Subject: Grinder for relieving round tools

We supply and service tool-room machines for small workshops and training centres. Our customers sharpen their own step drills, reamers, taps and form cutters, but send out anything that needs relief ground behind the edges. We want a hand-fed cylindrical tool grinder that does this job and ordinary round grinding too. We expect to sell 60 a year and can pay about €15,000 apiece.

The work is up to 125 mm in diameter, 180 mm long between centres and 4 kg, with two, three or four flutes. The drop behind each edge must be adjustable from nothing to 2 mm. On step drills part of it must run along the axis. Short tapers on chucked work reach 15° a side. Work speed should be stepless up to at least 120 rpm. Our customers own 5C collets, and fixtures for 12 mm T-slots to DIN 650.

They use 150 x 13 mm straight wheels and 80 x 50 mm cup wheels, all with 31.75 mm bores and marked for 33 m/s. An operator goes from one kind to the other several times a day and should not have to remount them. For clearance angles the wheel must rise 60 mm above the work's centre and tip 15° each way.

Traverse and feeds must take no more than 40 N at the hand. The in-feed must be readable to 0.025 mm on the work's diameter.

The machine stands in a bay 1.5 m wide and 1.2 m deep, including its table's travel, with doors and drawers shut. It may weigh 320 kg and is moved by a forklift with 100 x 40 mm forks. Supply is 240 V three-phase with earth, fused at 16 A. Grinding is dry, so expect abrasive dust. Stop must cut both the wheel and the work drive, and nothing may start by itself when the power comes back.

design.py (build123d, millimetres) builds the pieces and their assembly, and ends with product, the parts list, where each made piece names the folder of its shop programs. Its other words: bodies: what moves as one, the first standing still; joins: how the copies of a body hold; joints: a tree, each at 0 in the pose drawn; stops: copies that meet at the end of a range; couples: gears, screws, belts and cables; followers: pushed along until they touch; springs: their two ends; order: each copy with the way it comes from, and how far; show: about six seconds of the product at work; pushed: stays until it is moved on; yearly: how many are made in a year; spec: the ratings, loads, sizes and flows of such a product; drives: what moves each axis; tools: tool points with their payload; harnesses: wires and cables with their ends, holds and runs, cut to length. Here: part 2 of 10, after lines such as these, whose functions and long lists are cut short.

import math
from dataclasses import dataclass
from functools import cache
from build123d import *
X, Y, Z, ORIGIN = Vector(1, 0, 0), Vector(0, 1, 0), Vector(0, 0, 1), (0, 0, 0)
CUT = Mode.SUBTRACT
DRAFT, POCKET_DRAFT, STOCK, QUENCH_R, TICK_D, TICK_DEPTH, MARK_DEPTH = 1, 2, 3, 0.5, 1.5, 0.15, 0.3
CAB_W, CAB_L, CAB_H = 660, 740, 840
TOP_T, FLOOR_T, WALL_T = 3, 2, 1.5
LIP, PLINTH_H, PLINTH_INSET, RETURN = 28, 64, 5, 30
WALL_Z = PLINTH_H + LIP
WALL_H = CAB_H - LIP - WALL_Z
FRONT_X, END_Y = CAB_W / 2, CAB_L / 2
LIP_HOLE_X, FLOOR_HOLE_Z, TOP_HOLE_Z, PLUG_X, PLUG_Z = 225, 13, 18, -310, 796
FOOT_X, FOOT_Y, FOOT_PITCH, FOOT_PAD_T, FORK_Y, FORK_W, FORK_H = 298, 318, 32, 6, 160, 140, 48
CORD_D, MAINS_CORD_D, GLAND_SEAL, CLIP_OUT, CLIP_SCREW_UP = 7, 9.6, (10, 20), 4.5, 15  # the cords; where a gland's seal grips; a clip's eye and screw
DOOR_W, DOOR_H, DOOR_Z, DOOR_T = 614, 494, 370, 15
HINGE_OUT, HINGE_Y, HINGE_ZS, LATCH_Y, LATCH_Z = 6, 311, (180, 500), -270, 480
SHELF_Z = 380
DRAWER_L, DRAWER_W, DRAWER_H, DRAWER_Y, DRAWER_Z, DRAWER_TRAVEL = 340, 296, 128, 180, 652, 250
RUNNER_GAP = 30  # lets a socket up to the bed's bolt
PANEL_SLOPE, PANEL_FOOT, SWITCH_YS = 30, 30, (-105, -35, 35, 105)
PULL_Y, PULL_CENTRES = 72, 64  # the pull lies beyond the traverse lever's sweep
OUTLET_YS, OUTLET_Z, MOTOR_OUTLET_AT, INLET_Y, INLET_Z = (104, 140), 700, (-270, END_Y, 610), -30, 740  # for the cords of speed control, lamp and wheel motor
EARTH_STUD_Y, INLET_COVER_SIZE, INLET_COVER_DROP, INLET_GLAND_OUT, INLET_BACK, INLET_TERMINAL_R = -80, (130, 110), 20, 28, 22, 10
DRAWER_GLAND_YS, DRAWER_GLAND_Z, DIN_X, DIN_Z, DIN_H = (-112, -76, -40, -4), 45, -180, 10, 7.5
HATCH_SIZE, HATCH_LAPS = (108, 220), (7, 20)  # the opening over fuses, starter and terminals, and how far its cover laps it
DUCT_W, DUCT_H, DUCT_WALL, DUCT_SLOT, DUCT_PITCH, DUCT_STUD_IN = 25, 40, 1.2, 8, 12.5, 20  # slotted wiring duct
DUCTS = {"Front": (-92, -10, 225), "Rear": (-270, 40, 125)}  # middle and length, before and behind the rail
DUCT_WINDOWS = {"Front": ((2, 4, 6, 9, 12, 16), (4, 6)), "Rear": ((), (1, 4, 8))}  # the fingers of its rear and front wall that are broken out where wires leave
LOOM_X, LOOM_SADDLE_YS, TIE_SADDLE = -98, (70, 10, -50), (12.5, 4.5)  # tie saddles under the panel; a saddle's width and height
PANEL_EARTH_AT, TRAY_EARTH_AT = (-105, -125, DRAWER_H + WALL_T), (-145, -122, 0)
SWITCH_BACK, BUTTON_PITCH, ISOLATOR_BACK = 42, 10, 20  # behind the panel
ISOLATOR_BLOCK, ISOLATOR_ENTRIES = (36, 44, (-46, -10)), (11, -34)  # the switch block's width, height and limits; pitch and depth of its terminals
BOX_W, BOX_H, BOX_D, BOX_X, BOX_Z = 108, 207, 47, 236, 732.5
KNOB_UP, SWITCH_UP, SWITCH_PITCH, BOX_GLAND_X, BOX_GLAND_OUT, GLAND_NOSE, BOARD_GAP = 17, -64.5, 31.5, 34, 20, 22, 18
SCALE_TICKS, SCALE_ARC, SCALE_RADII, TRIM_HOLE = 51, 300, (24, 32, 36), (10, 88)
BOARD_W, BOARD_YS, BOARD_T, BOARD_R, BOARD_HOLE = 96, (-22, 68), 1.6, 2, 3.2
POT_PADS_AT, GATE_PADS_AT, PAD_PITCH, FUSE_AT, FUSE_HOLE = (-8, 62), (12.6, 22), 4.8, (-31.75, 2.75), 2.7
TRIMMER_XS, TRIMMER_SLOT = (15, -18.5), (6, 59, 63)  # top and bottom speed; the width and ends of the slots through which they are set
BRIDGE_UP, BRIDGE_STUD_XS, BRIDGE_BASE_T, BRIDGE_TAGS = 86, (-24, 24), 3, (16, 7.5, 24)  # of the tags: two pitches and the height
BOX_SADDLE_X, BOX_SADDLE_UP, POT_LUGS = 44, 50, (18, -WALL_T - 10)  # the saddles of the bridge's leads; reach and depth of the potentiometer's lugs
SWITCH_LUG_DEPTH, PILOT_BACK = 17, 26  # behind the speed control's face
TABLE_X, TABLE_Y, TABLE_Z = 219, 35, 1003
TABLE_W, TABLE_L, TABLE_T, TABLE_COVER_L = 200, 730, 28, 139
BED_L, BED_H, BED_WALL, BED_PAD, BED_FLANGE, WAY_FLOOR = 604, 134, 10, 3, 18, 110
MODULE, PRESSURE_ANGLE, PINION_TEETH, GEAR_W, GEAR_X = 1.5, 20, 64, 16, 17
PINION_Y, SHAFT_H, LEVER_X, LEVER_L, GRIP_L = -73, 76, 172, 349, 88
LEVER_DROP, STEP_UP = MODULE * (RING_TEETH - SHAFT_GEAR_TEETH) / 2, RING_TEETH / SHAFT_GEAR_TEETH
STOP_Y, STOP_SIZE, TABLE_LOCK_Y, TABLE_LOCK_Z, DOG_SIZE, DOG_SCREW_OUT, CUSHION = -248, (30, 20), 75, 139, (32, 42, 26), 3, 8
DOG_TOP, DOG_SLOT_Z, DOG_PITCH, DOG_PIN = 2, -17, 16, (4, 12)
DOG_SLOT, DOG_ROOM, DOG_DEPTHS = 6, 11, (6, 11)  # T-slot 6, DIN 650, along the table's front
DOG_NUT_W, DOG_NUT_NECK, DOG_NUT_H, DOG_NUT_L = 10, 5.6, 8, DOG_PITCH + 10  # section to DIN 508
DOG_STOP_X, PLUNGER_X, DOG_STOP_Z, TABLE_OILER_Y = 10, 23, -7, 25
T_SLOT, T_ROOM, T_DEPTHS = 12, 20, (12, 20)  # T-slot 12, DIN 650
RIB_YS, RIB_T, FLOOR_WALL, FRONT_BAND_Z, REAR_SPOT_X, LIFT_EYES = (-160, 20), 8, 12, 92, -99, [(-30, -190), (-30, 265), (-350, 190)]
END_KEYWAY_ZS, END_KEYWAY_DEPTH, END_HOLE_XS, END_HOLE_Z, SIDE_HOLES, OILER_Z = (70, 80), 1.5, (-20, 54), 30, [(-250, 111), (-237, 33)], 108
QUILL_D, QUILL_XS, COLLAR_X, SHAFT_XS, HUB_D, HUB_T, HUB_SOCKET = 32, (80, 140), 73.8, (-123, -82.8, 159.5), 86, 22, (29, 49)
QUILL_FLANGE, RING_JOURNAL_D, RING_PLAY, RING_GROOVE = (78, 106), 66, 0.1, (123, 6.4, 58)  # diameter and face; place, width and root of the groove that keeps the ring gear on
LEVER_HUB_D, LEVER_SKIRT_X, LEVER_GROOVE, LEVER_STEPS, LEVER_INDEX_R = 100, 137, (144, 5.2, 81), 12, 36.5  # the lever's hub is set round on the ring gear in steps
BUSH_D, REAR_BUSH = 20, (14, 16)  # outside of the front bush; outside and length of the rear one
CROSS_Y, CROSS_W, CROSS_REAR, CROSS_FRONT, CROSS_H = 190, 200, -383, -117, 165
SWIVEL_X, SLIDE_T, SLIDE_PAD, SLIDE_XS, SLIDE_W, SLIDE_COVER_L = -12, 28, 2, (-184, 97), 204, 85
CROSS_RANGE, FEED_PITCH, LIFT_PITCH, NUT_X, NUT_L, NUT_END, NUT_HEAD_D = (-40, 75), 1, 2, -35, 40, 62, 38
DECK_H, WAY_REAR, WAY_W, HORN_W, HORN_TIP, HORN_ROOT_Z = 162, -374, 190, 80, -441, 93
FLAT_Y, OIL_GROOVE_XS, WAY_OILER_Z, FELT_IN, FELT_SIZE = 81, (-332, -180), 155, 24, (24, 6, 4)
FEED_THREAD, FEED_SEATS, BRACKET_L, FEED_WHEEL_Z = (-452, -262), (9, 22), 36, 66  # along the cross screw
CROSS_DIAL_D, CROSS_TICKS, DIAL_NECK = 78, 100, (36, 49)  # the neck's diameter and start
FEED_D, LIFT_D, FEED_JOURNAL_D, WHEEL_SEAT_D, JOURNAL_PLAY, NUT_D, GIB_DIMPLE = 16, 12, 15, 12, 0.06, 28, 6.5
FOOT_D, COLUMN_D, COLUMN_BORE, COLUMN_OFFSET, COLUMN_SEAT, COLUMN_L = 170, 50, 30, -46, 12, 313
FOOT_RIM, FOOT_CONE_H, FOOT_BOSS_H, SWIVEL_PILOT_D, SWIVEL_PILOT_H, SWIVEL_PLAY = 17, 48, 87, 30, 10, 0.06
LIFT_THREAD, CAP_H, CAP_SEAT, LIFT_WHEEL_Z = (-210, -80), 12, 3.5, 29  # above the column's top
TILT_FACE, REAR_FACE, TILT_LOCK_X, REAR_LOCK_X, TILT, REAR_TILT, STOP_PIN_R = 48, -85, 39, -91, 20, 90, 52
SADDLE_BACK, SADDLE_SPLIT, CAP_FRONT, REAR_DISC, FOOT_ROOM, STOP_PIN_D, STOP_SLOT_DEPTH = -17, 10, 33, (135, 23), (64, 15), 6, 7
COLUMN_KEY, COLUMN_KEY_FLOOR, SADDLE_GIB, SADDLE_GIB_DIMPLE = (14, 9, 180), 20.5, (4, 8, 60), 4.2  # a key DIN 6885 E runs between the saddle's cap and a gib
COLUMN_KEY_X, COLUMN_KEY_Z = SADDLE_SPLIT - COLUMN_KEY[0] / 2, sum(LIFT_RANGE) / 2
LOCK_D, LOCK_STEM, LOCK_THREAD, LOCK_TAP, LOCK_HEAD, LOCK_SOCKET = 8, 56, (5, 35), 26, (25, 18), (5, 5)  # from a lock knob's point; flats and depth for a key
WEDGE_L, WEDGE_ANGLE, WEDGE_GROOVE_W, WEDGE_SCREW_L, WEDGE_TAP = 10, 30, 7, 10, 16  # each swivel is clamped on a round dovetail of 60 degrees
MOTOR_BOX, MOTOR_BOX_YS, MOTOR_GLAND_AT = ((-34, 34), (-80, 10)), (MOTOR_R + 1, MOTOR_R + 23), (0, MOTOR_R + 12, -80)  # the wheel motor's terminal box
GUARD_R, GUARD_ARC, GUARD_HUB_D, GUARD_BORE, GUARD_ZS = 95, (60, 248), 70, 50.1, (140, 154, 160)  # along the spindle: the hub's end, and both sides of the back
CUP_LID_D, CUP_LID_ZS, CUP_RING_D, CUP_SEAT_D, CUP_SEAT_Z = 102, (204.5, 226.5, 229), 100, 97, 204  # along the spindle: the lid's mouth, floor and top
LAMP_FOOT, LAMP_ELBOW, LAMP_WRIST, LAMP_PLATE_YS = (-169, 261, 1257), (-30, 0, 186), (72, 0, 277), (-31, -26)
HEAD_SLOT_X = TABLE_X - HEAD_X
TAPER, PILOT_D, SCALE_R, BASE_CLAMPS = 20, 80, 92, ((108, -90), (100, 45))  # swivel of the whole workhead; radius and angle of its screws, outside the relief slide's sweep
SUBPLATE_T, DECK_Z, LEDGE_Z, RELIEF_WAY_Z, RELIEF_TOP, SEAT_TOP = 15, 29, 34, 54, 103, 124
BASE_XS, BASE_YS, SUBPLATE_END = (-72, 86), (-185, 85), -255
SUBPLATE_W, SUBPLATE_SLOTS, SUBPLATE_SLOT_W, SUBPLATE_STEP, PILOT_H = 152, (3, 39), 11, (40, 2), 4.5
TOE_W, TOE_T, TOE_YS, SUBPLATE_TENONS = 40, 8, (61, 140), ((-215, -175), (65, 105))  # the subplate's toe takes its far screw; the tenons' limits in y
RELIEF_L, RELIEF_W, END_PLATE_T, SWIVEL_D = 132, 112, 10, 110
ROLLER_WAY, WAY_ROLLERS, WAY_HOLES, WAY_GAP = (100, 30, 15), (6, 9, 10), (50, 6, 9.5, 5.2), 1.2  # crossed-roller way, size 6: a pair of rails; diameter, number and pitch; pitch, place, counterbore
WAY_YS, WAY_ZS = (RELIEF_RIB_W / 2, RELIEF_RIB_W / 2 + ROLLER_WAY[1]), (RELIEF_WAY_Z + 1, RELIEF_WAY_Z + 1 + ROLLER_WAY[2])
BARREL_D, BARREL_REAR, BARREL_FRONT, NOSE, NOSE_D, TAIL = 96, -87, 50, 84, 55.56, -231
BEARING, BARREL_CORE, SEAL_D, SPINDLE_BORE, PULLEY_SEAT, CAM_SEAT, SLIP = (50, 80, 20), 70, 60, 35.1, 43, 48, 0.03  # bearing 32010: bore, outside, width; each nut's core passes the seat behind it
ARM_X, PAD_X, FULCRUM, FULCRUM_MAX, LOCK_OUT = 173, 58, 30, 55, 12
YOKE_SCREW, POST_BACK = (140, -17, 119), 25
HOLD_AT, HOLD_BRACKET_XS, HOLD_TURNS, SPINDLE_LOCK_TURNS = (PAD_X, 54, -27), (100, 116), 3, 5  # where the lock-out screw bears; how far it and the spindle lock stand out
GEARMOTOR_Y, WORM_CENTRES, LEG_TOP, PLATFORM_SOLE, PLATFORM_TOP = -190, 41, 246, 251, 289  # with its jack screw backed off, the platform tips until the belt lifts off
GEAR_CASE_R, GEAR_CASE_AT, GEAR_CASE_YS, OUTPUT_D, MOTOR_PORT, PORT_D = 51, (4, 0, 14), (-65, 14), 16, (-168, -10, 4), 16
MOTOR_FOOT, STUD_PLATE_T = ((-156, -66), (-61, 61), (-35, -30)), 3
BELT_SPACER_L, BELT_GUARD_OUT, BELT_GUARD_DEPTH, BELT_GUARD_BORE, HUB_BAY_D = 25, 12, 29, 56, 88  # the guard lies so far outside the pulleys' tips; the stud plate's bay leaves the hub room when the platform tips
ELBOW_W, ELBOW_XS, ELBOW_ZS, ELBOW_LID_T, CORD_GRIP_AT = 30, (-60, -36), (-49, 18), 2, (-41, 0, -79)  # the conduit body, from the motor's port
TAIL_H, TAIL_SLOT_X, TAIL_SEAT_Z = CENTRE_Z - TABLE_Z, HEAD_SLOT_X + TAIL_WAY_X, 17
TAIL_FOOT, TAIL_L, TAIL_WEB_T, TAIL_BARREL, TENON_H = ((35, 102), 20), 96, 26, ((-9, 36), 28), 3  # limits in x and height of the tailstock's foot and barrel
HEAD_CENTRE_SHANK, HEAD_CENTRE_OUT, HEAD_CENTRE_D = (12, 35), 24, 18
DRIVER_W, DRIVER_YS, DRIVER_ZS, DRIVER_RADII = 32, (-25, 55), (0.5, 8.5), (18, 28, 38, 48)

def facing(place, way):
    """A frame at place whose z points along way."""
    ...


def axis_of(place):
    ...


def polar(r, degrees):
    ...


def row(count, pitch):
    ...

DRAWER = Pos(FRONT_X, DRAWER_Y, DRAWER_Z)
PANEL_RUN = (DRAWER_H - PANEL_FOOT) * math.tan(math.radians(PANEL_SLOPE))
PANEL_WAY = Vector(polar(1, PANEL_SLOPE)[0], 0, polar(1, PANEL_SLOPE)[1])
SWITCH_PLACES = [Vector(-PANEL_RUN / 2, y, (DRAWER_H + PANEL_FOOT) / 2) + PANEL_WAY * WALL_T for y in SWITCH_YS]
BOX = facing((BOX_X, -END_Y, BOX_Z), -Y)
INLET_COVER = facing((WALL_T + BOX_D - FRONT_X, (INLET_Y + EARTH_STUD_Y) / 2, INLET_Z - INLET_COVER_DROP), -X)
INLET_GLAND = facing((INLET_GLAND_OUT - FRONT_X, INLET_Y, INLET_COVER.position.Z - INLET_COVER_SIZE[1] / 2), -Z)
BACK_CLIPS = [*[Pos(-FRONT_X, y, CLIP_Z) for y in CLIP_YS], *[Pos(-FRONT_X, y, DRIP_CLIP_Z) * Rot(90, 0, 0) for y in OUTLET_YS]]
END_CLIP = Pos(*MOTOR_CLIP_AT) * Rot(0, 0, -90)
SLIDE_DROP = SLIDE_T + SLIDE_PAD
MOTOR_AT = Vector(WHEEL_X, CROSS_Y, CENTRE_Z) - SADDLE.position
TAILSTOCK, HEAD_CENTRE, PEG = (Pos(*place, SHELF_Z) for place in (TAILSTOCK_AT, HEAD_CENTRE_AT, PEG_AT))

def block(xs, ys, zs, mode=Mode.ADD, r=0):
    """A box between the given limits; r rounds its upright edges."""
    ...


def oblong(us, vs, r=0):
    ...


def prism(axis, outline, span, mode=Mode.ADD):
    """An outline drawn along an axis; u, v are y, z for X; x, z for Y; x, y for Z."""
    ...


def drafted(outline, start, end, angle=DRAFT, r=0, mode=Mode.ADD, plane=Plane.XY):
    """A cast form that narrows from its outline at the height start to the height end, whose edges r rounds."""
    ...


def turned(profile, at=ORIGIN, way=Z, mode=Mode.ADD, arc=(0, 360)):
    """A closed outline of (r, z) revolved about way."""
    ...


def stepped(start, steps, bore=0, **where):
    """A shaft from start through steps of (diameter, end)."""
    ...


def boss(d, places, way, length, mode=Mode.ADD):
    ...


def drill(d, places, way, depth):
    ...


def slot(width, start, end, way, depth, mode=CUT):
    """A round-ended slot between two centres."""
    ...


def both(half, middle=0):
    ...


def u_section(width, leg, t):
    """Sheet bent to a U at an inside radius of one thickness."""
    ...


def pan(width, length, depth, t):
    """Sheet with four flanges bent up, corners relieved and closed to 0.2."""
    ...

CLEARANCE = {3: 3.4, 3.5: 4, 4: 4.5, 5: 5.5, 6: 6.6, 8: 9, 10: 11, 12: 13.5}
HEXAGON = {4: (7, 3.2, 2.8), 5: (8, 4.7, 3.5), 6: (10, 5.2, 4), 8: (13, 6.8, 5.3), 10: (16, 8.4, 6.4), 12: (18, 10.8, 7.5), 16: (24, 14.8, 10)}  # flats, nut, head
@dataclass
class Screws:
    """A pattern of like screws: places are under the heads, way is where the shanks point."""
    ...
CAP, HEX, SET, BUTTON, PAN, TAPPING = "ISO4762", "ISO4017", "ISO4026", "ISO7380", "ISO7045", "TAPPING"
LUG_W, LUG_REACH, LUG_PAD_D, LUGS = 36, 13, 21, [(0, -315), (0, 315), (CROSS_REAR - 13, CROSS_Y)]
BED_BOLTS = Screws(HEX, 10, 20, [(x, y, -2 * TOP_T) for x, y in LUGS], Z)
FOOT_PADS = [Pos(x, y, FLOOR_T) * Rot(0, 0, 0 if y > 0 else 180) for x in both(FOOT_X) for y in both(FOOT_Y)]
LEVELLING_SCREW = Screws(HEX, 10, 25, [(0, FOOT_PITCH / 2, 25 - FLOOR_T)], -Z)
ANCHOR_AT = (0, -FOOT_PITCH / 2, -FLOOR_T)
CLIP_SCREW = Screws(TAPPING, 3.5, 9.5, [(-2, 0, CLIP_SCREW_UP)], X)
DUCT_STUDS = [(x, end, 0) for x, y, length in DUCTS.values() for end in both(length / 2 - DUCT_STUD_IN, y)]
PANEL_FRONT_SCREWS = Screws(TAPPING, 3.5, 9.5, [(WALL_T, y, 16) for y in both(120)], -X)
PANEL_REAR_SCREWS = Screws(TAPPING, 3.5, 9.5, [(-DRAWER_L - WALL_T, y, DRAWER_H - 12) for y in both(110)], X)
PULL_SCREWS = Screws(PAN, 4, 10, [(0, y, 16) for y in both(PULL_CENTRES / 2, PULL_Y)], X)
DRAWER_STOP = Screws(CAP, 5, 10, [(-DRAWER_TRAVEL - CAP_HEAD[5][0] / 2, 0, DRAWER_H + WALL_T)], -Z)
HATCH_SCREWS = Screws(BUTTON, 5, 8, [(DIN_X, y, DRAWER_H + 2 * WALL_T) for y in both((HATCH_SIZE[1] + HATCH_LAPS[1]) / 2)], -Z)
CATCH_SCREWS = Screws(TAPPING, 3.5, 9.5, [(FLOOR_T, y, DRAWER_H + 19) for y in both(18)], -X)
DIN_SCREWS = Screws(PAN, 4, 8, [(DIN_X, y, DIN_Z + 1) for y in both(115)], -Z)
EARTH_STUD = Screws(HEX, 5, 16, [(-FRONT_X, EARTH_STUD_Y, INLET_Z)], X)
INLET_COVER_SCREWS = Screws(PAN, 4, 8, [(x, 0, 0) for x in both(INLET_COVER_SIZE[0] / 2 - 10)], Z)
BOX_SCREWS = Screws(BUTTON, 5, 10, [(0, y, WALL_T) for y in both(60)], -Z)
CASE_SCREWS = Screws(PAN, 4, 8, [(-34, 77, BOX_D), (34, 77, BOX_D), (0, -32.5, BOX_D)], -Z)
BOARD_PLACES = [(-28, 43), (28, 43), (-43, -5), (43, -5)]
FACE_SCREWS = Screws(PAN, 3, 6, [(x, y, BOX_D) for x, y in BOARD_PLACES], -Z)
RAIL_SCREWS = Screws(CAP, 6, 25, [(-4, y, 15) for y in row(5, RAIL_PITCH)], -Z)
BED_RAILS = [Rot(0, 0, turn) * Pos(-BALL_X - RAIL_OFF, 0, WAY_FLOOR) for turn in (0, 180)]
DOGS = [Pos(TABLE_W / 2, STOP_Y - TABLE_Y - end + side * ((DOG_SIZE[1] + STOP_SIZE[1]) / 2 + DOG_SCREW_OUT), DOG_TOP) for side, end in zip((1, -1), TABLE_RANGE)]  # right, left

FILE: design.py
DOG_PINS = [(TABLE_W / 2 - DOG_DEPTHS[1] - DOG_PIN[1] / 2, place.position.Y + side * (DOG_NUT_L + DOG_PIN[0] + 0.1) / 2, DOG_SLOT_Z)
            for side, place in zip((1, -1), DOGS)]  # the dogs can't be set for more than the whole stroke
DOG_LOCK = Screws(CAP, 5, 10, [(DOG_STOP_X, 0, DOG_STOP_Z + 13)], -Z)  # keeps the stop screw as it is set
RAIL_PLUGS = Screws(SET, 8, 10, [(x, y - TABLE_Y, -0.5) for x, y, _ in RAIL_SCREWS.moved(BED_RAILS[1]).places], -Z)
RAIL_ACCESS_D = 6.8  # passes the key for a rail's screw
DOG_STOPS = [Screws(SET, 6, 45, [(DOG_STOP_X, side * (45 - DOG_SIZE[1] / 2 - DOG_SCREW_OUT), DOG_STOP_Z)], -side * Y) for side in (1, -1)]
STOP_SCREWS = Screws(CAP, 6, 30, [(TABLE_W / 2 + 21, y, z) for y in (STOP_Y, TABLE_LOCK_Y) for z in (102, 120)], -X)
STOP_FOOT, STOP_DOWEL, STOP_DOWEL_HOLE = (48, 113), (8, 32), 8.02  # width and top of the stop block's foot
STOP_DOWELS = [(-STOP_DOWEL[1] / 2, y, 104) for y in both(16)]  # in the block
PINION_SCREW = Screws(SET, 6, 8, [(0, -18, GEAR_X + 17)], Y)
COLLAR_SCREW = Screws(SET, 6, 8, [(0, -15, COLLAR_X)], Y)
HUB_SCREW = Screws(CAP, 6, 12, [(0, 1.5 - HUB_D / 2, RING_GROOVE[0])], Y)  # its point runs in the quill's groove
LEVER_SCREWS = [Screws(CAP, 5, 8, [Z * LEVER_GROOVE[0] - way * HUB_SOCKET[1]], way) for way in (Y, -Y)]  # their points run in the ring gear's groove
SHAFT_GEAR_X = QUILL_XS[1] + 0.1 + GEAR_W / 2
SHAFT_KEY_XS, SHAFT_KEY_L = (GEAR_X + 16, SHAFT_GEAR_X), 14
SHAFT_CLIP_X, SHAFT_GROOVE = SHAFT_GEAR_X + GEAR_W / 2, (15.2, 1.1)  # for a circlip DIN 471 16
QUILL_SCREWS = Screws(CAP, 6, 20, [(x, y + LEVER_DROP, TABLE_W / 2 + 11) for x, y in (polar(23, a) for a in (205, 270, 335))], -Z)
PASSAGE_D, PASSAGE_L, PASSAGE_AT = 4, 54, (-90, PINION_Y, BED_H)  # from the oiler to the rear bush
GREASE_PLUG = Screws(SET, 12, 12, [(-220, CROSS_Y + CROSS_W / 2 + 1, SHAFT_H + 10)], -Y)  # opens on the cross screw
BRACKET_SCREWS = Screws(CAP, 6, 35, [(*polar(30, a), 25) for a in (90, 210, 330)], -Z)
HANDWHEEL_SCREW = Screws(SET, 6, 16, [(0, -21, 7)], Y)
NUT_SCREWS = Screws(CAP, 8, 20, [(NUT_X, y, -9) for y in both(12)], -Z)
BACKLASH_SCREW = Screws(CAP, 4, 16, [(0, -14, NUT_END)], -Z)
NUT_PLUG = Screws(SET, 12, 12, [(CROSS_REAR + 3, CROSS_Y, SHAFT_H + BACKLASH_SCREW.places[0][1])], X)  # opens on the backlash screw
DIAL_SCREW = Screws(CAP, 4, 16, [(0, (FEED_JOURNAL_D - JOURNAL_PLAY) / 2 + 16, (DIAL_NECK[1] + FEED_WHEEL_Z) / 2)], -Y)  # with a knurled head
LIFT_DIAL_SCREW = Screws(SET, 5, 16, [(0, (WHEEL_SEAT_D - JOURNAL_PLAY) / 2 + 16, LIFT_WHEEL_Z - 6)], -Y)
COLUMN_CAP_SCREW = Screws(SET, 6, 10, [(0, COLUMN_D / 2 - 2, -10)], -Y)  # its point stands in a dimple of the cap
NUT_KEEPER = Screws(SET, 6, 10, [(0, -22, NUT_L / 2)], Y)  # its point stands in a dimple of the cross nut
GIB_SCREWS = Screws(SET, 6, 45, [(sum(SLIDE_XS) / 2 + x, 106, 6.5 - SLIDE_DROP) for x in row(3, 90)], -Y)
GIB_NUTS, GIB_SPOT, GIB_SCREW_FREE = [(x, SLIDE_W / 2 - 1.5, z) for x, _, z in GIB_SCREWS.places], 16, 26
FELTS = [(x, y, -SLIDE_DROP) for x in (SLIDE_XS[0] + FELT_IN, SLIDE_XS[1] - FELT_IN) for y in both(FLAT_Y)]
SWIVEL_BOLT = Screws(HEX, 12, 65, [(0, 0, FOOT_CONE_H + 2.5)], -Z)
COLUMN_SCREWS = Screws(SET, 8, 8, [(COLUMN_OFFSET, COLUMN_D / 2 + 7, z) for z in (38, 68)], -Y)
SADDLE_SCREWS = Screws(CAP, 8, 35, [(-8, y, z) for y in both(60) for z in both(60)], X)
COLUMN_KEY_SCREWS = Screws(CAP, 4, 10, [(COLUMN_KEY_X, COLUMN_KEY_FLOOR + COLUMN_KEY[1] - 4.2, z) for z in both(75, COLUMN_KEY_Z)], -Y)
SADDLE_GIB_XS, SADDLE_GIB_YS = (SADDLE_SPLIT - COLUMN_KEY[0] - SADDLE_GIB[0], SADDLE_SPLIT - COLUMN_KEY[0]), (COLUMN_D / 2, COLUMN_D / 2 + SADDLE_GIB[1])
SADDLE_GIB_SCREWS = Screws(SET, 4, 16, [(SADDLE_GIB_XS[0] - 15, sum(SADDLE_GIB_YS) / 2, z) for z in both(20)], X)  # their points stand in the gib's dimples
WEDGE_SCREW = Screws(SET, LOCK_D, WEDGE_SCREW_L, [Z * WEDGE_SCREW_L], -Z)  # from a wedge's back
MOTOR_SCREWS = Screws(CAP, 8, 25, [(TILT_FACE + 9, y, MOTOR_AT.Z + z) for y in both(42) for z in both(40)], X)
MOTOR_LID_SCREWS = Screws(PAN, 4, 10, [(x, MOTOR_BOX_YS[1] + 2, z) for x in both(MOTOR_BOX[0][1] - 7) for z in (MOTOR_BOX[1][0] + 4, MOTOR_BOX[1][1] - 4)], -Y)
GUARD_SET_SCREW = Screws(SET, 6, 10, [(0, 35, 147)], -Y)
GUARD_SCREWS = Screws(BUTTON, 5, 10, [(*polar(GUARD_R - 8, a), 194) for a in (84, 161, 238)], -Z)
CUP_LID_SCREWS = [Screws(PAN, 4, 8, [Z * (CUP_SEAT_Z + 6) - way * CUP_LID_D / 2], way) for way in (-Y, Y)]
CLAMP_SCREW = Screws(CAP, 8, 30, [(-153, -48, 55)], X)
LAMP_SCREWS = Screws(CAP, 5, 12, [(-34, LAMP_PLATE_YS[1], z) for z in both(14)], -Y)
NEAR_T_SCREW = Screws(CAP, 8, 30, [(HEAD_SLOT_X, SUBPLATE_END + 20, SUBPLATE_T - SUBPLATE_STEP[1] + 1.6)], -Z)
FAR_T_SCREW = Screws(CAP, 8, 25, [(HEAD_SLOT_X, TOE_YS[1] - 14, TOE_T + 1.6)], -Z)
BASE_SCREWS = [Screws(CAP, 8, 25, [(*polar(r, a), DECK_Z)], -Z) for r, a in BASE_CLAMPS]
POST_SCREWS = Screws(CAP, 8, 20, [(x, 4, SUBPLATE_T + 8.5) for x in (108, 140)], Z)
TORQUE_SCREW = Screws(CAP, 6, 16, [(0, 0, SUBPLATE_T - PILOT_H)], Z)
HOLD_SCREWS = Screws(CAP, 6, 25, [(sum(HOLD_BRACKET_XS) / 2, POST_BACK + 13, z) for z in (74, 98)], -Y)
END_PLATE_SCREWS = Screws(CAP, 5, 12, [(RELIEF_L / 2 + 4, -27, 84), (RELIEF_L / 2 + 4, 27, 94)], -X)
RELIEF_GIB_SCREWS = Screws(SET, 5, 16, [(x, WAY_YS[1] + 16, sum(WAY_ZS) / 2) for x in row(3, WAY_HOLES[0] / 2)], -Y)  # preload the roller ways
INNER_WAY_SCREWS = Screws(CAP, 5, 20, [(x, WAY_YS[0] + WAY_HOLES[1], WAY_ZS[1] - WAY_HOLES[3]) for x in row(2, WAY_HOLES[0])], -Z)
OUTER_WAY_SCREWS = Screws(CAP, 6, 35, [(x, WAY_YS[1] - WAY_HOLES[1], RELIEF_TOP - 7) for x in row(2, WAY_HOLES[0])], -Z)
OIL_PLUG = Screws(BUTTON, 6, 10, [(42, -55.6, 47.5)], Y)
SEAT_SCREWS = Screws(CAP, 6, 25, [(*polar(40, a), SEAT_TOP - 7) for a in (30, 150, 270)], -Z)
BEARING_CAP_SCREWS = Screws(CAP, 3, 10, [(*polar(44, a), 4) for a in (45, 135, 225, 315)], -Z)
BEARING_CAPS = [facing((0, BARREL_FRONT, 0), Y), facing((0, BARREL_REAR, 0), -Y)]
PAD_SCREWS = Screws(CAP, 4, 8, [(PAD_X - 4.5, y, z) for y, z in ((-12, 11), (22, -11))], -X)
PULLEY_SCREW = Screws(SET, 6, 10, [(0, -PULLEY_SEAT / 2 - 9, 17)], Y)
OUTPUT_SCREW = Screws(SET, 6, 16, [(24, 0, 0)], -X)
CHUCK_SCREWS = Screws(CAP, 8, 25, [(*polar(41.5, a), NOSE - 9) for a in (30, 150, 270)], Z)
BEARING_NUT_SCREW = Screws(SET, 5, 10, [(0, -35, 6)], Y)
BAR_XS, FULCRUM_X = (2, 22), 31  # from the rocker's pivot
BAR_SCREWS = Screws(CAP, 6, 20, [(sum(BAR_XS) / 2, y, -19.5) for y in (-32, -16)], Z)
KEEPER_AT = (FULCRUM_X, -24, 2.2)
LEG_SCREWS = Screws(BUTTON, 8, 20, [(-48, y, LEDGE_Z + 9) for y in (-160, -132)], -Z)
KEEP_SCREWS = Screws(CAP, 5, 20, [(x, -194, 235.5) for x in (-116, -80)], Y)
HINGE_SCREWS = [Screws(CAP, 8, 25, [(-127, y, 279)], way) for y, way in ((-184, Y), (-61, -Y))]
JACK_SCREW = Screws(SET, 8, 30, [(-66, -170, PLATFORM_SOLE - 30)], Z)
FOOT_SCREWS = Screws(CAP, 5, 16, [(x, y, MOTOR_FOOT[2][1]) for x in (-150, -76) for y in both(55)], -Z)
PLATE_SCREWS = Screws(BUTTON, 5, 10, [(x, GEAR_CASE_YS[0] - STUD_PLATE_T, -17) for x in (-16, 24)], Y)
STUDS = Screws(HEX, 6, 20, [(x, GEAR_CASE_YS[0], -69) for x in (-15, 25)], -Y)
BELT_GUARD_Y = GEAR_CASE_YS[0] - STUD_PLATE_T - HEXAGON[6][1] - BELT_SPACER_L  # the guard's inside
BELT_GUARD_SCREWS = Screws(BUTTON, 6, 10, [(x, BELT_GUARD_Y - WALL_T, z) for x, _, z in STUDS.places], Y)
TAIL_BOLT = Screws(HEX, 8, 35, [(TAIL_SLOT_X, -32, TAIL_SEAT_Z + 1.6)], -Z)
DRIVER_SCREW = Screws(SET, 5, 16, [(0, -(HEAD_CENTRE_D - SLIP) / 2 - 16, sum(DRIVER_ZS) / 2)], Y)
DRIVER_PIN = Screws(SET, 6, 35, [(0, DRIVER_RADII[0], DRIVER_ZS[0] + 35)], -Z)
PEG_SCREW = Screws(BUTTON, 6, 20, [(0, 0, -WALL_T)], Z)
CONDUIT_SCREWS = Screws(PAN, 4, 10, [(ELBOW_XS[0] - ELBOW_LID_T, 0, z) for z in (ELBOW_ZS[1] - 6, ELBOW_ZS[0] + 7)], X)


# ---------------------------------------------------------------- cabinet
def make_plinth():
    with BuildPart() as plinth:
        pan(CAB_W - 2 * PLINTH_INSET, CAB_L - 2 * PLINTH_INSET, PLINTH_H, FLOOR_T)
        block(both(FOOT_X - 30), both(FOOT_Y), (0, FLOOR_T), CUT, r=20)
        for y in both(FORK_Y):  # fork pockets
            prism("X", oblong(both(FORK_W / 2, y), both(FORK_H, PLINTH_H), 6), both(FRONT_X), CUT)
        for pad in FOOT_PADS:
            LEVELLING_SCREW.moved(pad).clear()
            drill(CLEARANCE[12], [(pad * Pos(*ANCHOR_AT)).position], Z, FLOOR_T)
    return plinth.part


def make_foot_pad():
    """Takes a levelling screw and an anchor bolt in each corner of the plinth."""
    with BuildPart() as pad:
        block(both(20), both(38), (0, FOOT_PAD_T), r=5)
        LEVELLING_SCREW.tap()
        drill(CLEARANCE[10], [ANCHOR_AT], Z, FLOOR_T + FOOT_PAD_T)
    return pad.part


def make_cabinet_floor():
    with BuildPart() as floor:
        pan(CAB_W, CAB_L, LIP, FLOOR_T)
        drill(6, [(x, -END_Y, FLOOR_HOLE_Z) for x in both(LIP_HOLE_X)], Y, CAB_L)
        for x, y, _ in (pad.position for pad in FOOT_PADS):  # a socket reaches the feet
            slot(30, *[(x, end, 0) for end in both(FOOT_PITCH / 2, y)], Z, FLOOR_T)
    return floor.part


def make_cabinet_top():
    """Built as it is bent, face down."""
    with BuildPart() as top:
        pan(CAB_W, CAB_L, LIP, TOP_T)
        drill(5, [(x, -END_Y, TOP_HOLE_Z) for x in both(LIP_HOLE_X)], Y, CAB_L)
        BED_BOLTS.moved(Rot(180, 0, 0) * Pos(TABLE_X, 0, 0)).clear()
        drill(10, [(TABLE_X + screw.places[0][2], -PINION_Y, 0) for screw in (PINION_SCREW, COLLAR_SCREW)], Z, TOP_T)  # a key reaches these screws from the cupboard
    return top.part


def cabinet_end():
    prism("Z", u_section(CAB_W, RETURN, WALL_T), (0, WALL_H))


def make_right_end():
    cabinet = Rot(0, 0, 180) * Pos(0, -END_Y, -WALL_Z)
    with BuildPart() as end:
        cabinet_end()
        drill(16.3, [(cabinet * Pos(*MOTOR_OUTLET_AT)).position], Y, WALL_T)
        CLIP_SCREW.moved(cabinet * END_CLIP).tap()
    return end.part

def make_left_end():
    control = Pos(0, END_Y, -WALL_Z) * BOX
    with BuildPart() as end:
        cabinet_end()
        drill(22.2, [(PLUG_X, 0, PLUG_Z - WALL_Z)], Y, WALL_T)  # 7/8 in knock-out
        BOX_SCREWS.moved(control).clear()
        trimmer_slots(control)
    return end.part


def make_cabinet_back():
    with BuildPart() as back:
        block((0, WALL_T), both(END_Y - RETURN), (0, WALL_H))
        drill(16.3, [(0, y, OUTLET_Z - WALL_Z) for y in OUTLET_YS], X, WALL_T)
        drill(32.4, [(0, INLET_Y, INLET_Z - WALL_Z)], X, WALL_T)
        EARTH_STUD.moved(Pos(FRONT_X, 0, -WALL_Z)).clear()
        drill(7.1, [(0, y, z - WALL_Z) for _, y, z in INLET_COVER_SCREWS.moved(INLET_COVER).places], X, WALL_T)
        for clip in BACK_CLIPS:
            CLIP_SCREW.moved(Pos(FRONT_X, 0, -WALL_Z) * clip).tap()
    return back.part


def make_cord_clip():  # P-clip for a 7 mm cord
    with BuildPart() as clip:
        boss(2 * CLIP_OUT, [(-CLIP_OUT, -5, 0)], Y, 10)
        block((-2, 0), both(5), (0.5, CLIP_SCREW_UP + 5))
        drill(CORD_D, [(-CLIP_OUT, -5, 0)], Y, 10)
        drill(4.3, CLIP_SCREW.places, X, 2)
    return clip.part


DOOR_OPENING = both(DOOR_W / 2 + 3), both(DOOR_H / 2 + 3, DOOR_Z - WALL_Z)


def make_front_frame():
    with BuildPart() as frame:
        block((-WALL_T, 0), both(END_Y - RETURN), (0, WALL_H))
        block((-WALL_T, 0), *DOOR_OPENING, CUT)
        block((-WALL_T, 0), [DRAWER_Y + y for y in both(DRAWER_W / 2 + 2)], [DRAWER_Z - WALL_Z + z for z in (-1, DRAWER_H + 9)], CUT)
        CATCH_SCREWS.moved(Pos(0, DRAWER_Y, DRAWER_Z - WALL_Z)).tap()
    return frame.part


def stiffener(lug):
    """A channel under the top, bolted through to one lug of the bed."""
    with BuildPart() as channel:
        prism("X", u_section(50, 25, TOP_T), both(FRONT_X - 2 * TOP_T))
        drill(CLEARANCE[BED_BOLTS.d], [(TABLE_X + lug[0], 0, 0)], Z, TOP_T)
    return channel.part


def make_end_stiffener():
    return stiffener(LUGS[0])


def make_middle_stiffener():
    return stiffener(LUGS[2])


def make_shelf():
    face_down = Rot(180, 0, 0) * Pos(0, 0, -SHELF_Z)
    with BuildPart() as shelf:
        pan(CAB_W - 50, CAB_L - 2 * WALL_T, 20, WALL_T)
        slot(T_ROOM, *[(face_down * TAILSTOCK * Pos(TAIL_SLOT_X, y)).position for y in both(TAIL_L / 2)], Z, WALL_T)  # takes the tailstock's tenon and T-nut
        drill(CLEARANCE[HEAD_CENTRE_SHANK[0]], [(face_down * HEAD_CENTRE).position], Z, WALL_T)
        PEG_SCREW.moved(face_down * PEG).clear()
    return shelf.part


def make_runner():
    with BuildPart() as runner:
        prism("X", u_section(DRAWER_H + 6.5, 20, FLOOR_T), both(FRONT_X - WALL_T))
        block(both(RUNNER_GAP / 2, TABLE_X), both(DRAWER_H), (2 * FLOOR_T + 0.5, 20), CUT)
    return runner.part


def make_door_stop():
    with BuildPart() as stop:
        prism("Z", [(-WALL_T, 0), (-DOOR_T - 2, 0, 4), (-DOOR_T - 2, 20), (-DOOR_T, 20), (-DOOR_T, 2, 2), (-WALL_T, 2)], both(60))
    return stop.part


def make_door():
    """Built face down; y is up."""
    with BuildPart() as door:
        pan(DOOR_W, DOOR_H, DOOR_T, WALL_T)
        drill(16.3, [(-LATCH_Y, LATCH_Z - DOOR_Z, 0)], Z, WALL_T)
    return door.part


def make_hinge(pin):  # weld-on lift-off hinge
    with BuildPart() as hinge:
        z, side = (0, 1) if pin else (30, -1)
        boss(2 * HINGE_OUT, [(0, 0, z)], Z, 30)
        block((-HINGE_OUT, 3 - HINGE_OUT), (0, 26 * side), (z, z + 30))
        boss(6 if pin else 6.1, [(0, 0, 30)], Z, 22 if pin else 24, Mode.ADD if pin else CUT)
    return hinge.part


def make_latch_body():
    with BuildPart() as body:
        stepped(-14, [(16, 0), (26, 3)], 8.1)
    return body.part


def make_latch_wing():
    with BuildPart() as wing:
        stepped(-DOOR_T - 2, [(12, -14.1), (8, 3.1), (22, 7)])
        block(both(3), both(20), (7, 22), r=2)
        drill(5, [(0, 0, -DOOR_T - 2)], Z, 10)
    return wing.part


def make_latch_tongue():
    with BuildPart() as tongue:
        slot(18, ORIGIN, (-30, 0, 0), Z, TOP_T, Mode.ADD)
        drill(CLEARANCE[5], [ORIGIN], Z, TOP_T)
    return tongue.part


def make_hole_plug():
    with BuildPart() as plug:
        turned([(0, 2), (9, 1.8), (13, 0.8), (13, 0), (11, 0), (11, -1.6), (11.6, -2.2), (10.6, -6), (10, -6), (10.6, -2.2), (10.4, 0.8), (0, 0.8)])
        with Locations(*[Pos(0, 0, -3) * Rot(0, 0, a) for a in range(0, 180, 45)]):  # eight prongs
            Box(26, 3.5, 6, mode=CUT)
    return plug.part


INLET_TERMINALS = {pole: (*polar(INLET_TERMINAL_R, 90 * k - 60), -INLET_BACK) for k, pole in enumerate(("L1", "L2", "L3", "PE"))}


def make_inlet():
    with BuildPart() as inlet:
        stepped(-INLET_BACK, [(32, 0), (52, 32)])
        drill(4.5, INLET_TERMINALS.values(), Z, 10)
        drill(42, [(0, 0, 32)], -Z, 26)
        boss(5, [(*polar(12, a), 6) for a in range(0, 360, 90)], Z, 20)
    return inlet.part


def make_inlet_cover():
    """Shuts the inlet's terminals off from the cupboard; the mains cord hangs from a gland in its underside. Built face down."""
    gland = INLET_COVER.inverse() * INLET_GLAND
    with BuildPart() as cover:
        pan(*INLET_COVER_SIZE, BOX_D, WALL_T)
        drill(16.3, [gland.position], -axis_of(gland), WALL_T)
        INLET_COVER_SCREWS.clear()
    return cover.part


# ---------------------------------------------------------------- control drawer
def make_drawer_tray():
    with BuildPart() as tray:
        pan(DRAWER_L, DRAWER_W, DRAWER_H, WALL_T)
        front = DRAWER_L / 2
        prism("Y", [(front - WALL_T, PANEL_FOOT - 1), (front, PANEL_FOOT - 1), (front, DRAWER_H), (front - PANEL_RUN - 2, DRAWER_H)], both(DRAWER_W), CUT)
        block((-front, 3 - front), both(DRAWER_W), (DRAWER_H - 2, DRAWER_H), CUT)
        drill(16.3, [(-front, y, DRAWER_GLAND_Z) for y in DRAWER_GLAND_YS], X, WALL_T)
        for screws in (PANEL_FRONT_SCREWS, PANEL_REAR_SCREWS):
            screws.moved(Pos(front, 0, 0)).tap(0)
        drill(7.1, [(front + x, y, 0) for x, y, _ in DIN_SCREWS.places], Z, WALL_T)
        drill(4, [(front + x, y, 0) for x, y, _ in (*DUCT_STUDS, TRAY_EARTH_AT)], Z, WALL_T)
        for _, y, z in PULL_SCREWS.places:
            slot(10, (front, y, z), (front, y, PANEL_FOOT + 5), -X, WALL_T)
    return tray.part


def make_drawer_panel():
    t, low, high = WALL_T, WALL_T * math.tan(math.radians(PANEL_SLOPE / 2)), WALL_T * math.tan(math.radians(45 - PANEL_SLOPE / 2))
    with BuildPart() as panel:
        prism("Y", [(0, -16), (0, PANEL_FOOT, t), (-PANEL_RUN, DRAWER_H, t), (-DRAWER_L, DRAWER_H, t), (-DRAWER_L, DRAWER_H - 22), (-DRAWER_L - t, DRAWER_H - 22),
                    (-DRAWER_L - t, DRAWER_H + t, 2 * t), (high - PANEL_RUN, DRAWER_H + t, 2 * t), (t, PANEL_FOOT + low, 2 * t), (t, -16)], both(DRAWER_W / 2))
        drill(22.5, SWITCH_PLACES, -PANEL_WAY, t)  # 22 mm panel devices
        drill(6.4, [*DRAWER_STOP.places, *HATCH_SCREWS.places], -Z, 2 * t)
        block(both(HATCH_SIZE[0] / 2, DIN_X), both(HATCH_SIZE[1] / 2), (DRAWER_H, DRAWER_H + t), CUT, r=6)
        drill(4, [PANEL_EARTH_AT], -Z, t)
        PULL_SCREWS.clear()
        PANEL_FRONT_SCREWS.clear()
        PANEL_REAR_SCREWS.clear()
    return panel.part


def make_drawer_hatch():
    """With the drawer out at its stop it comes off, for a fuse or the overload relay's reset."""
    length, width = (size / 2 + lap for size, lap in zip(HATCH_SIZE, HATCH_LAPS))
    with BuildPart() as hatch:
        block(both(length, DIN_X), both(width), (DRAWER_H + WALL_T, DRAWER_H + 2 * WALL_T), r=6)
        HATCH_SCREWS.clear()
    return hatch.part


def make_drawer_catch():
    with BuildPart() as catch:
        block((0, FLOOR_T), both(28), (DRAWER_H + 4, DRAWER_H + 27))
        CATCH_SCREWS.clear()
    return catch.part


def make_drawer_pull():
    inner, outer = both(4, PULL_CENTRES / 2)
    with BuildPart() as pull:
        prism("Z", [(0, -outer), (24, -outer, 10), (24, outer, 10), (0, outer), (0, inner), (18, inner, 3), (18, -inner, 3), (0, -inner)], both(4))
        drill(4, [(0, y, 0) for y in both(PULL_CENTRES / 2)], X, 12)
    return pull.part


def make_wire_saddle():
    """The wires lie along y on its bridge, under which a cable tie passes."""
    width, height = TIE_SADDLE
    with BuildPart() as saddle:
        block(both(width / 2), both(width / 2), (0, 1.5), r=1)
        block(both(2.5), both(3.5), (0, height))
        block(both(2.5), both(1.75), (1.5, height - 1.2), CUT)
    return saddle.part


def make_duct(name):
    """It lies along y."""
    length = DUCTS[name][2]
    with BuildPart() as duct:
        block(both(DUCT_W / 2), both(length / 2), (0, DUCT_H))
        block(both(DUCT_W / 2 - DUCT_WALL), both(length / 2), (DUCT_WALL, DUCT_H), CUT)
        for side in (-1, 1):  # the lid's grooves
            block((side * (DUCT_W / 2 - 0.5), side * DUCT_W), both(length / 2), (DUCT_H - 4, DUCT_H - 2), CUT)
        for y in row(round(length / DUCT_PITCH) - 1, DUCT_PITCH):
            block(both(DUCT_W), both(DUCT_SLOT / 2, y), (8, DUCT_H), CUT)
        for side, fingers in zip((-1, 1), DUCT_WINDOWS[name]):
            for k in fingers:
                block((0, side * DUCT_W), both(DUCT_PITCH / 2, (k + 0.5) * DUCT_PITCH - length / 2), (8, DUCT_H), CUT)
        drill(CLEARANCE[4], [(0, y, 0) for y in both(length / 2 - DUCT_STUD_IN)], Z, DUCT_WALL)
    return duct.part


def make_duct_lid(name):
    inner, outer = DUCT_W / 2 + 0.05, DUCT_W / 2 + 1
    half = [(outer, DUCT_WALL), (outer, -4), (inner, -4), (inner - 0.5, -2.2), (inner, -2.2), (inner, 0)]
    with BuildPart() as lid:
        prism("Y", [*half, *[(-x, z) for x, z in reversed(half)]], both(DUCTS[name][2] / 2))
    return lid.part


def make_din_rail():  # top-hat rail 35 x 7.5
    with BuildPart() as rail:
        half = [(13.5, 0), (13.5, 6.5), (17.5, 6.5), (17.5, 7.5), (12.5, 7.5), (12.5, 1)]
        prism("Y", [*half, *[(-x, z) for x, z in reversed(half)]], both(125))
        DIN_SCREWS.moved(Pos(-DIN_X, 0, -DIN_Z)).clear()
    return rail.part


FRONT, REAR = 1, -1
RAIL_DEVICES = {"Terminals": (-70, 78, 48, 40, 15), "Starter": (-7, 45, 100, 85, 3), "Branch fuses": (35, 36, 80, 58, 2), "Motor fuses": (82, 54, 80, 58, 3)}  # y, width, length, height, poles
ENTRY_Z, COIL_ENTRIES = 14, (4, 10, 32)  # of the wire entries above the rail; number, pitch and height of the starter's control terminals
ON_RAIL = {name: DRAWER * Pos(DIN_X, y, DIN_Z + DIN_H) for name, (y, *_) in RAIL_DEVICES.items()}


def make_rail_device(name):
    """Wires enter its two ends; their clamps are screwed from above."""
    _, width, length, height, poles = RAIL_DEVICES[name]
    with BuildPart() as device:
        half = [(17.6, 0), (17.6, -1.05), (16.9, -1.05), (17.6, -3), (length / 2, -3), (length / 2, 0.7 * height), (length / 4, 0.7 * height), (length / 4, height)]
        prism("Y", [*half, *[(-x, z) for x, z in reversed(half)]], both(width / 2))
        drill(4, [(x, y, 0.7 * height) for x in both(length / 2 - 6) for y in row(poles, width / poles)], -Z, 8)
        for side in (FRONT, REAR):
            drill(4.2, [(side * length / 2, y, ENTRY_Z) for y in row(poles, width / poles)], -side * X, 9)
        if name == "Starter":
            drill(4.2, [(length / 2, y, COIL_ENTRIES[2]) for y in row(*COIL_ENTRIES[:2])], -X, 9)
    return device.part


def make_panel_switch(kind):
    with BuildPart() as switch:
        if kind == "rotary":  # its switch block clips into the groove
            stepped(-ISOLATOR_BACK, [(22, 3 - ISOLATOR_BACK), (20.6, 6 - ISOLATOR_BACK), (22, 0), (29, 6)])
        else:
            stepped(-SWITCH_BACK, [(22, 0), (29, 6)])
            drill(4.2, [(x, 0, -SWITCH_BACK) for x in row(2, BUTTON_PITCH)], Z, 9)
        if kind == "mushroom":  # its head stands proud of the cabinet's front
            turned([(0, 6), (13, 6), (13, 33), (20, 33), (20, 47, 6), (0, 47)])
        elif kind == "button":
            boss(22, [(0, 0, 6)], Z, 3)
        else:
            block(both(4), both(14), (6, 20), r=3)
    return switch.part


def make_isolator_block():
    """The line enters from below, and the load leaves above."""
    (width, height, zs), (pitch, depth) = ISOLATOR_BLOCK, ISOLATOR_ENTRIES
    with BuildPart() as body:
        block(both(width / 2), both(height / 2), (zs[0], -ISOLATOR_BACK), r=2)
        for arc in (both(25), both(25, 180)):  # two claws
            turned([(11.05, 0), (12.5, 0), (12.5, zs[1] + ISOLATOR_BACK), (11.05, zs[1] + ISOLATOR_BACK), (11.05, 5.5), (10.5, 3.2), (11.05, 3.2)], -Z * ISOLATOR_BACK, arc=arc)
        for side in (-1, 1):
            drill(4.5, [(x, side * height / 2, depth) for x in row(3, pitch)], -side * Y, 10)
            drill(5, [(x, side * (height / 2 - 6), zs[0]) for x in row(3, pitch)], Z, 6)
    return body.part


# ---------------------------------------------------------------- speed control
def trimmer_slots(frame=Location()):
    """The board's trimmers are set from inside the cabinet, with the case shut."""
    width, *ends = TRIMMER_SLOT
    for x in TRIMMER_XS:
        slot(width, *[(frame * Pos(-x, y, WALL_T)).position for y in ends], -axis_of(frame), 2 * WALL_T)


def make_control_back():
    with BuildPart() as back:
        block(both(BOX_W / 2 - 2), both(BOX_H / 2 - 2), (0, WALL_T), r=2)
        BOX_SCREWS.clear()
        trimmer_slots()
        drill(7.1, [(x, y, 0) for x, y, _ in CASE_SCREWS.places], Z, WALL_T)
        drill(4, [(x, BRIDGE_UP, 0) for x in BRIDGE_STUD_XS], Z, WALL_T)
    return back.part


def make_thyristor_bridge():
    across, along, height = BRIDGE_TAGS
    with BuildPart() as bridge:
        slot(12, *[(x, 0, 0) for x in BRIDGE_STUD_XS], Z, BRIDGE_BASE_T, Mode.ADD)
        block(both(16), both(14.5), (0, 16), r=3)
        with Locations(*[(x, y) for x, tags in zip(both(across / 2), (4, 3)) for y in row(tags, along)]):  # power tags; cathode and gates
            Box(4.8, 0.8, height, align=(Align.CENTER, Align.CENTER, Align.MIN))
        drill(CLEARANCE[4], [(x, 0, 0) for x in BRIDGE_STUD_XS], Z, BRIDGE_BASE_T)
    return bridge.part


CASE = Pos(0, 0, BOX_D) * Rot(0, 180, 0)


def speed_scale():
    """The ticks round the knob, each from its inner to its outer end; each fifth is longer."""
    inner, short, long = SCALE_RADII
    angles = [90 + a for a in row(SCALE_TICKS, SCALE_ARC / (SCALE_TICKS - 1))]
    return [[Vector(polar(r, a)) + Y * KNOB_UP for r in (inner, short if k % 5 else long)] for k, a in enumerate(angles)]


def make_control_case():
    """Built face down; y is up."""
    with BuildPart() as case:
        pan(BOX_W, BOX_H, BOX_D, WALL_T)
        for screws in (CASE_SCREWS, FACE_SCREWS):
            screws.moved(CASE.inverse()).clear()
        for d, x, y in ((10.2, 0, KNOB_UP), (12.2, 0, SWITCH_UP), (6.2, -SWITCH_PITCH, SWITCH_UP), (2.5, *TRIM_HOLE)):
            drill(d, [(x, y, 0)], Z, WALL_T)
        block(both(6.4, SWITCH_PITCH), both(9.55, SWITCH_UP), (0, WALL_T), CUT)
        drill(12.3, [(x, -BOX_H / 2, BOX_D - BOX_GLAND_OUT) for x in both(BOX_GLAND_X)], Y, WALL_T)
        drill(4, [(0, -BOX_H / 2, BOX_D - BOX_GLAND_OUT)], Y, WALL_T)  # earth stud
        with BuildSketch():
            for inner, outer in speed_scale():
                with Locations(Plane((inner + outer) / 2, outer - inner, Z)):
                    Rectangle((outer - inner).length, 0.3)
        extrude(amount=MARK_DEPTH, mode=CUT)
    return case.part


def make_speed_board():  # fuses and fires the thyristor bridge
    with BuildPart() as board:
        block(both(BOARD_W / 2), BOARD_YS, (0, BOARD_T), r=BOARD_R)
        drill(BOARD_HOLE, [(x, y, 0) for x, y in BOARD_PLACES], Z, BOARD_T)
        drill(FUSE_HOLE, [(*FUSE_AT, 0)], Z, BOARD_T)
    return board.part


def make_potentiometer():
    with BuildPart() as body:
        stepped(-WALL_T - 12, [(24, -WALL_T), (10, 6)])
        drill(6.05, [(0, 0, 6)], -Z, 14)
        for x in row(3, PAD_PITCH):  # solder lugs
            block(both(1.2, x), (9, POT_LUGS[0]), both(0.3, POT_LUGS[1]))
    return body.part


KNOB_H, KNOB_FLUTES, KNOB_FLUTE_D, KNOB_POINTER, KNOB_BORES = 18, 12, 4, (8, 16), ((22, 6), (6, 14.5))
KNOB_SCREW = Screws(SET, 4, 8, [(0, -11, 10.5)], Y)


def make_speed_knob():
    with BuildPart() as knob:
        turned([(0, 0), (21, 0), (21, 3), (20, 4), (19, KNOB_H, 2), (0, KNOB_H)])
        stepped(0, KNOB_BORES, mode=CUT)
        drill(KNOB_FLUTE_D, [(*polar(20.5, 360 * (k + 0.5) / KNOB_FLUTES), 4.5) for k in range(KNOB_FLUTES)], Z, KNOB_H)
        drill(KNOB_SCREW.d, [(0, 0, KNOB_SCREW.places[0][2])], -Y, 22)
        slot(TICK_D, *[(0, y, KNOB_H) for y in KNOB_POINTER], -Z, MARK_DEPTH)
    return knob.part


ROCKER_TAGS = (7, 7)  # pitch of the throws and of the poles


def make_rocker_switch():
    with BuildPart() as switch:
        with Locations((0, 0, -14)):
            with GridLocations(*ROCKER_TAGS, 3, 2):
                Box(0.8, 3.6, 6)
        block(both(9.5), both(6.35), (-11, 0))
        prism("Y", [(-10, -WALL_T - 0.05), (10, -WALL_T - 0.05), (9.4, -7), (-9.4, -7)], both(3))  # snap wings
        block(both(10.5), both(7.5), (0, 2))
        prism("Y", [(-8.3, 2), (8.3, 2), (8.3, 5.1), (0, 3.1), (-8.3, 3.1)], both(5))
    return switch.part


TOGGLE_TAGS = (8, 5)


def make_toggle_switch():
    with BuildPart() as switch:
        with Locations((0, 0, -15)):
            with GridLocations(*TOGGLE_TAGS, 2, 2):
                Box(0.8, 2, 4)
        block(both(6.5), both(6), (-13, -WALL_T))
        turned([(0, -3), (3, -3), (3, 5), (1.35, 5), (1.65, 14.8, 1.2), (0, 14.8)])
    return switch.part


def make_pilot_lamp():
    with BuildPart() as lamp:
        turned([(0, -PILOT_BACK), (6, -PILOT_BACK), (6, 0), (8, 0), (8, 3), (6, 3), (6, 8, 3), (0, 8)])
    return lamp.part


# ---------------------------------------------------------------- bed, table and traverse
NUT_WINDOW = oblong([SWIVEL_X - TABLE_X + NUT_X + end + travel for end, travel in zip(both(NUT_L / 2), CROSS_RANGE)], both(30, CROSS_Y), 8)  # its ends stop the slide
PINION_WINDOW = oblong(both(14, GEAR_X), both(52, PINION_Y), 8)
FRONT_SEATS = [(80, SHAFT_H - LEVER_DROP, QUILL_D, PINION_Y), (80, SHAFT_H, 36, CROSS_Y)]  # spot face and its height, bore, y
REAR_SEATS = [(22, REAR_BUSH[0], SHAFT_H, REAR_BUSH[1] + 1), (14, 8, OILER_Z, 11)]  # spot face, bore, z, depth
WAY_OILERS = [(WAY_REAR + 1, y, WAY_OILER_Z) for y in both(FLAT_Y, CROSS_Y)]
BED_DOWEL_HOLES = [(TABLE_W / 2 + x - 1, STOP_Y + y, z) for x, y, z in STOP_DOWELS]


def bed_rooms(floor=BED_PAD):
    """The hollows between the bed's walls and ribs, open below."""
    end = BED_L / 2 - BED_WALL + 3
    edges = [-end, *[y for rib in RIB_YS for y in both(RIB_T / 2 - 1, rib)], end]
    arm = both(CROSS_W / 2 - BED_WALL + 2, CROSS_Y)
    with BuildPart() as rooms:
        for ys in zip(edges[::2], edges[1::2]):
            drafted(oblong(both(TABLE_W / 2 - BED_WALL + 2), ys, 14), floor, WAY_FLOOR - FLOOR_WALL, 1.5, 5)
        drafted(oblong((CROSS_REAR + 14, CROSS_FRONT - 7), arm, 14), floor, DECK_H - BED_WALL - 2, 1.5, 5)
        drafted(oblong((CROSS_FRONT - 60, -TABLE_W / 2), arm, 14), floor, BED_H - FLOOR_WALL, 1.5, 5)
        drafted(oblong((-TABLE_W / 2 + 2, -82), both(17, PINION_Y), 7), WAY_FLOOR, SHAFT_H - 16, POCKET_DRAFT, 4, CUT)  # boss for the rear bush
        for x, y in LIFT_EYES[:2]:
            turned([(0, -1), (19, -1), (19, 0), (15, 0, 3), (14, 10, 4), (0, 10)], (x, y, WAY_FLOOR - FLOOR_WALL), -Z, CUT)
    return rooms.part


def lug(bolt, out, edge):
    """The corners of a lug round a bolt, on the flange's edge that lies so far along out."""
    across, tip = Z.cross(out) * (LUG_W / 2), Vector(bolt) + out * LUG_REACH
    root = tip + out * (edge - tip.dot(out))
    return [(p.X, p.Y, r) for p, r in ((root - across, 4), (tip - across, 6), (tip + across, 6), (root + across, 4))]
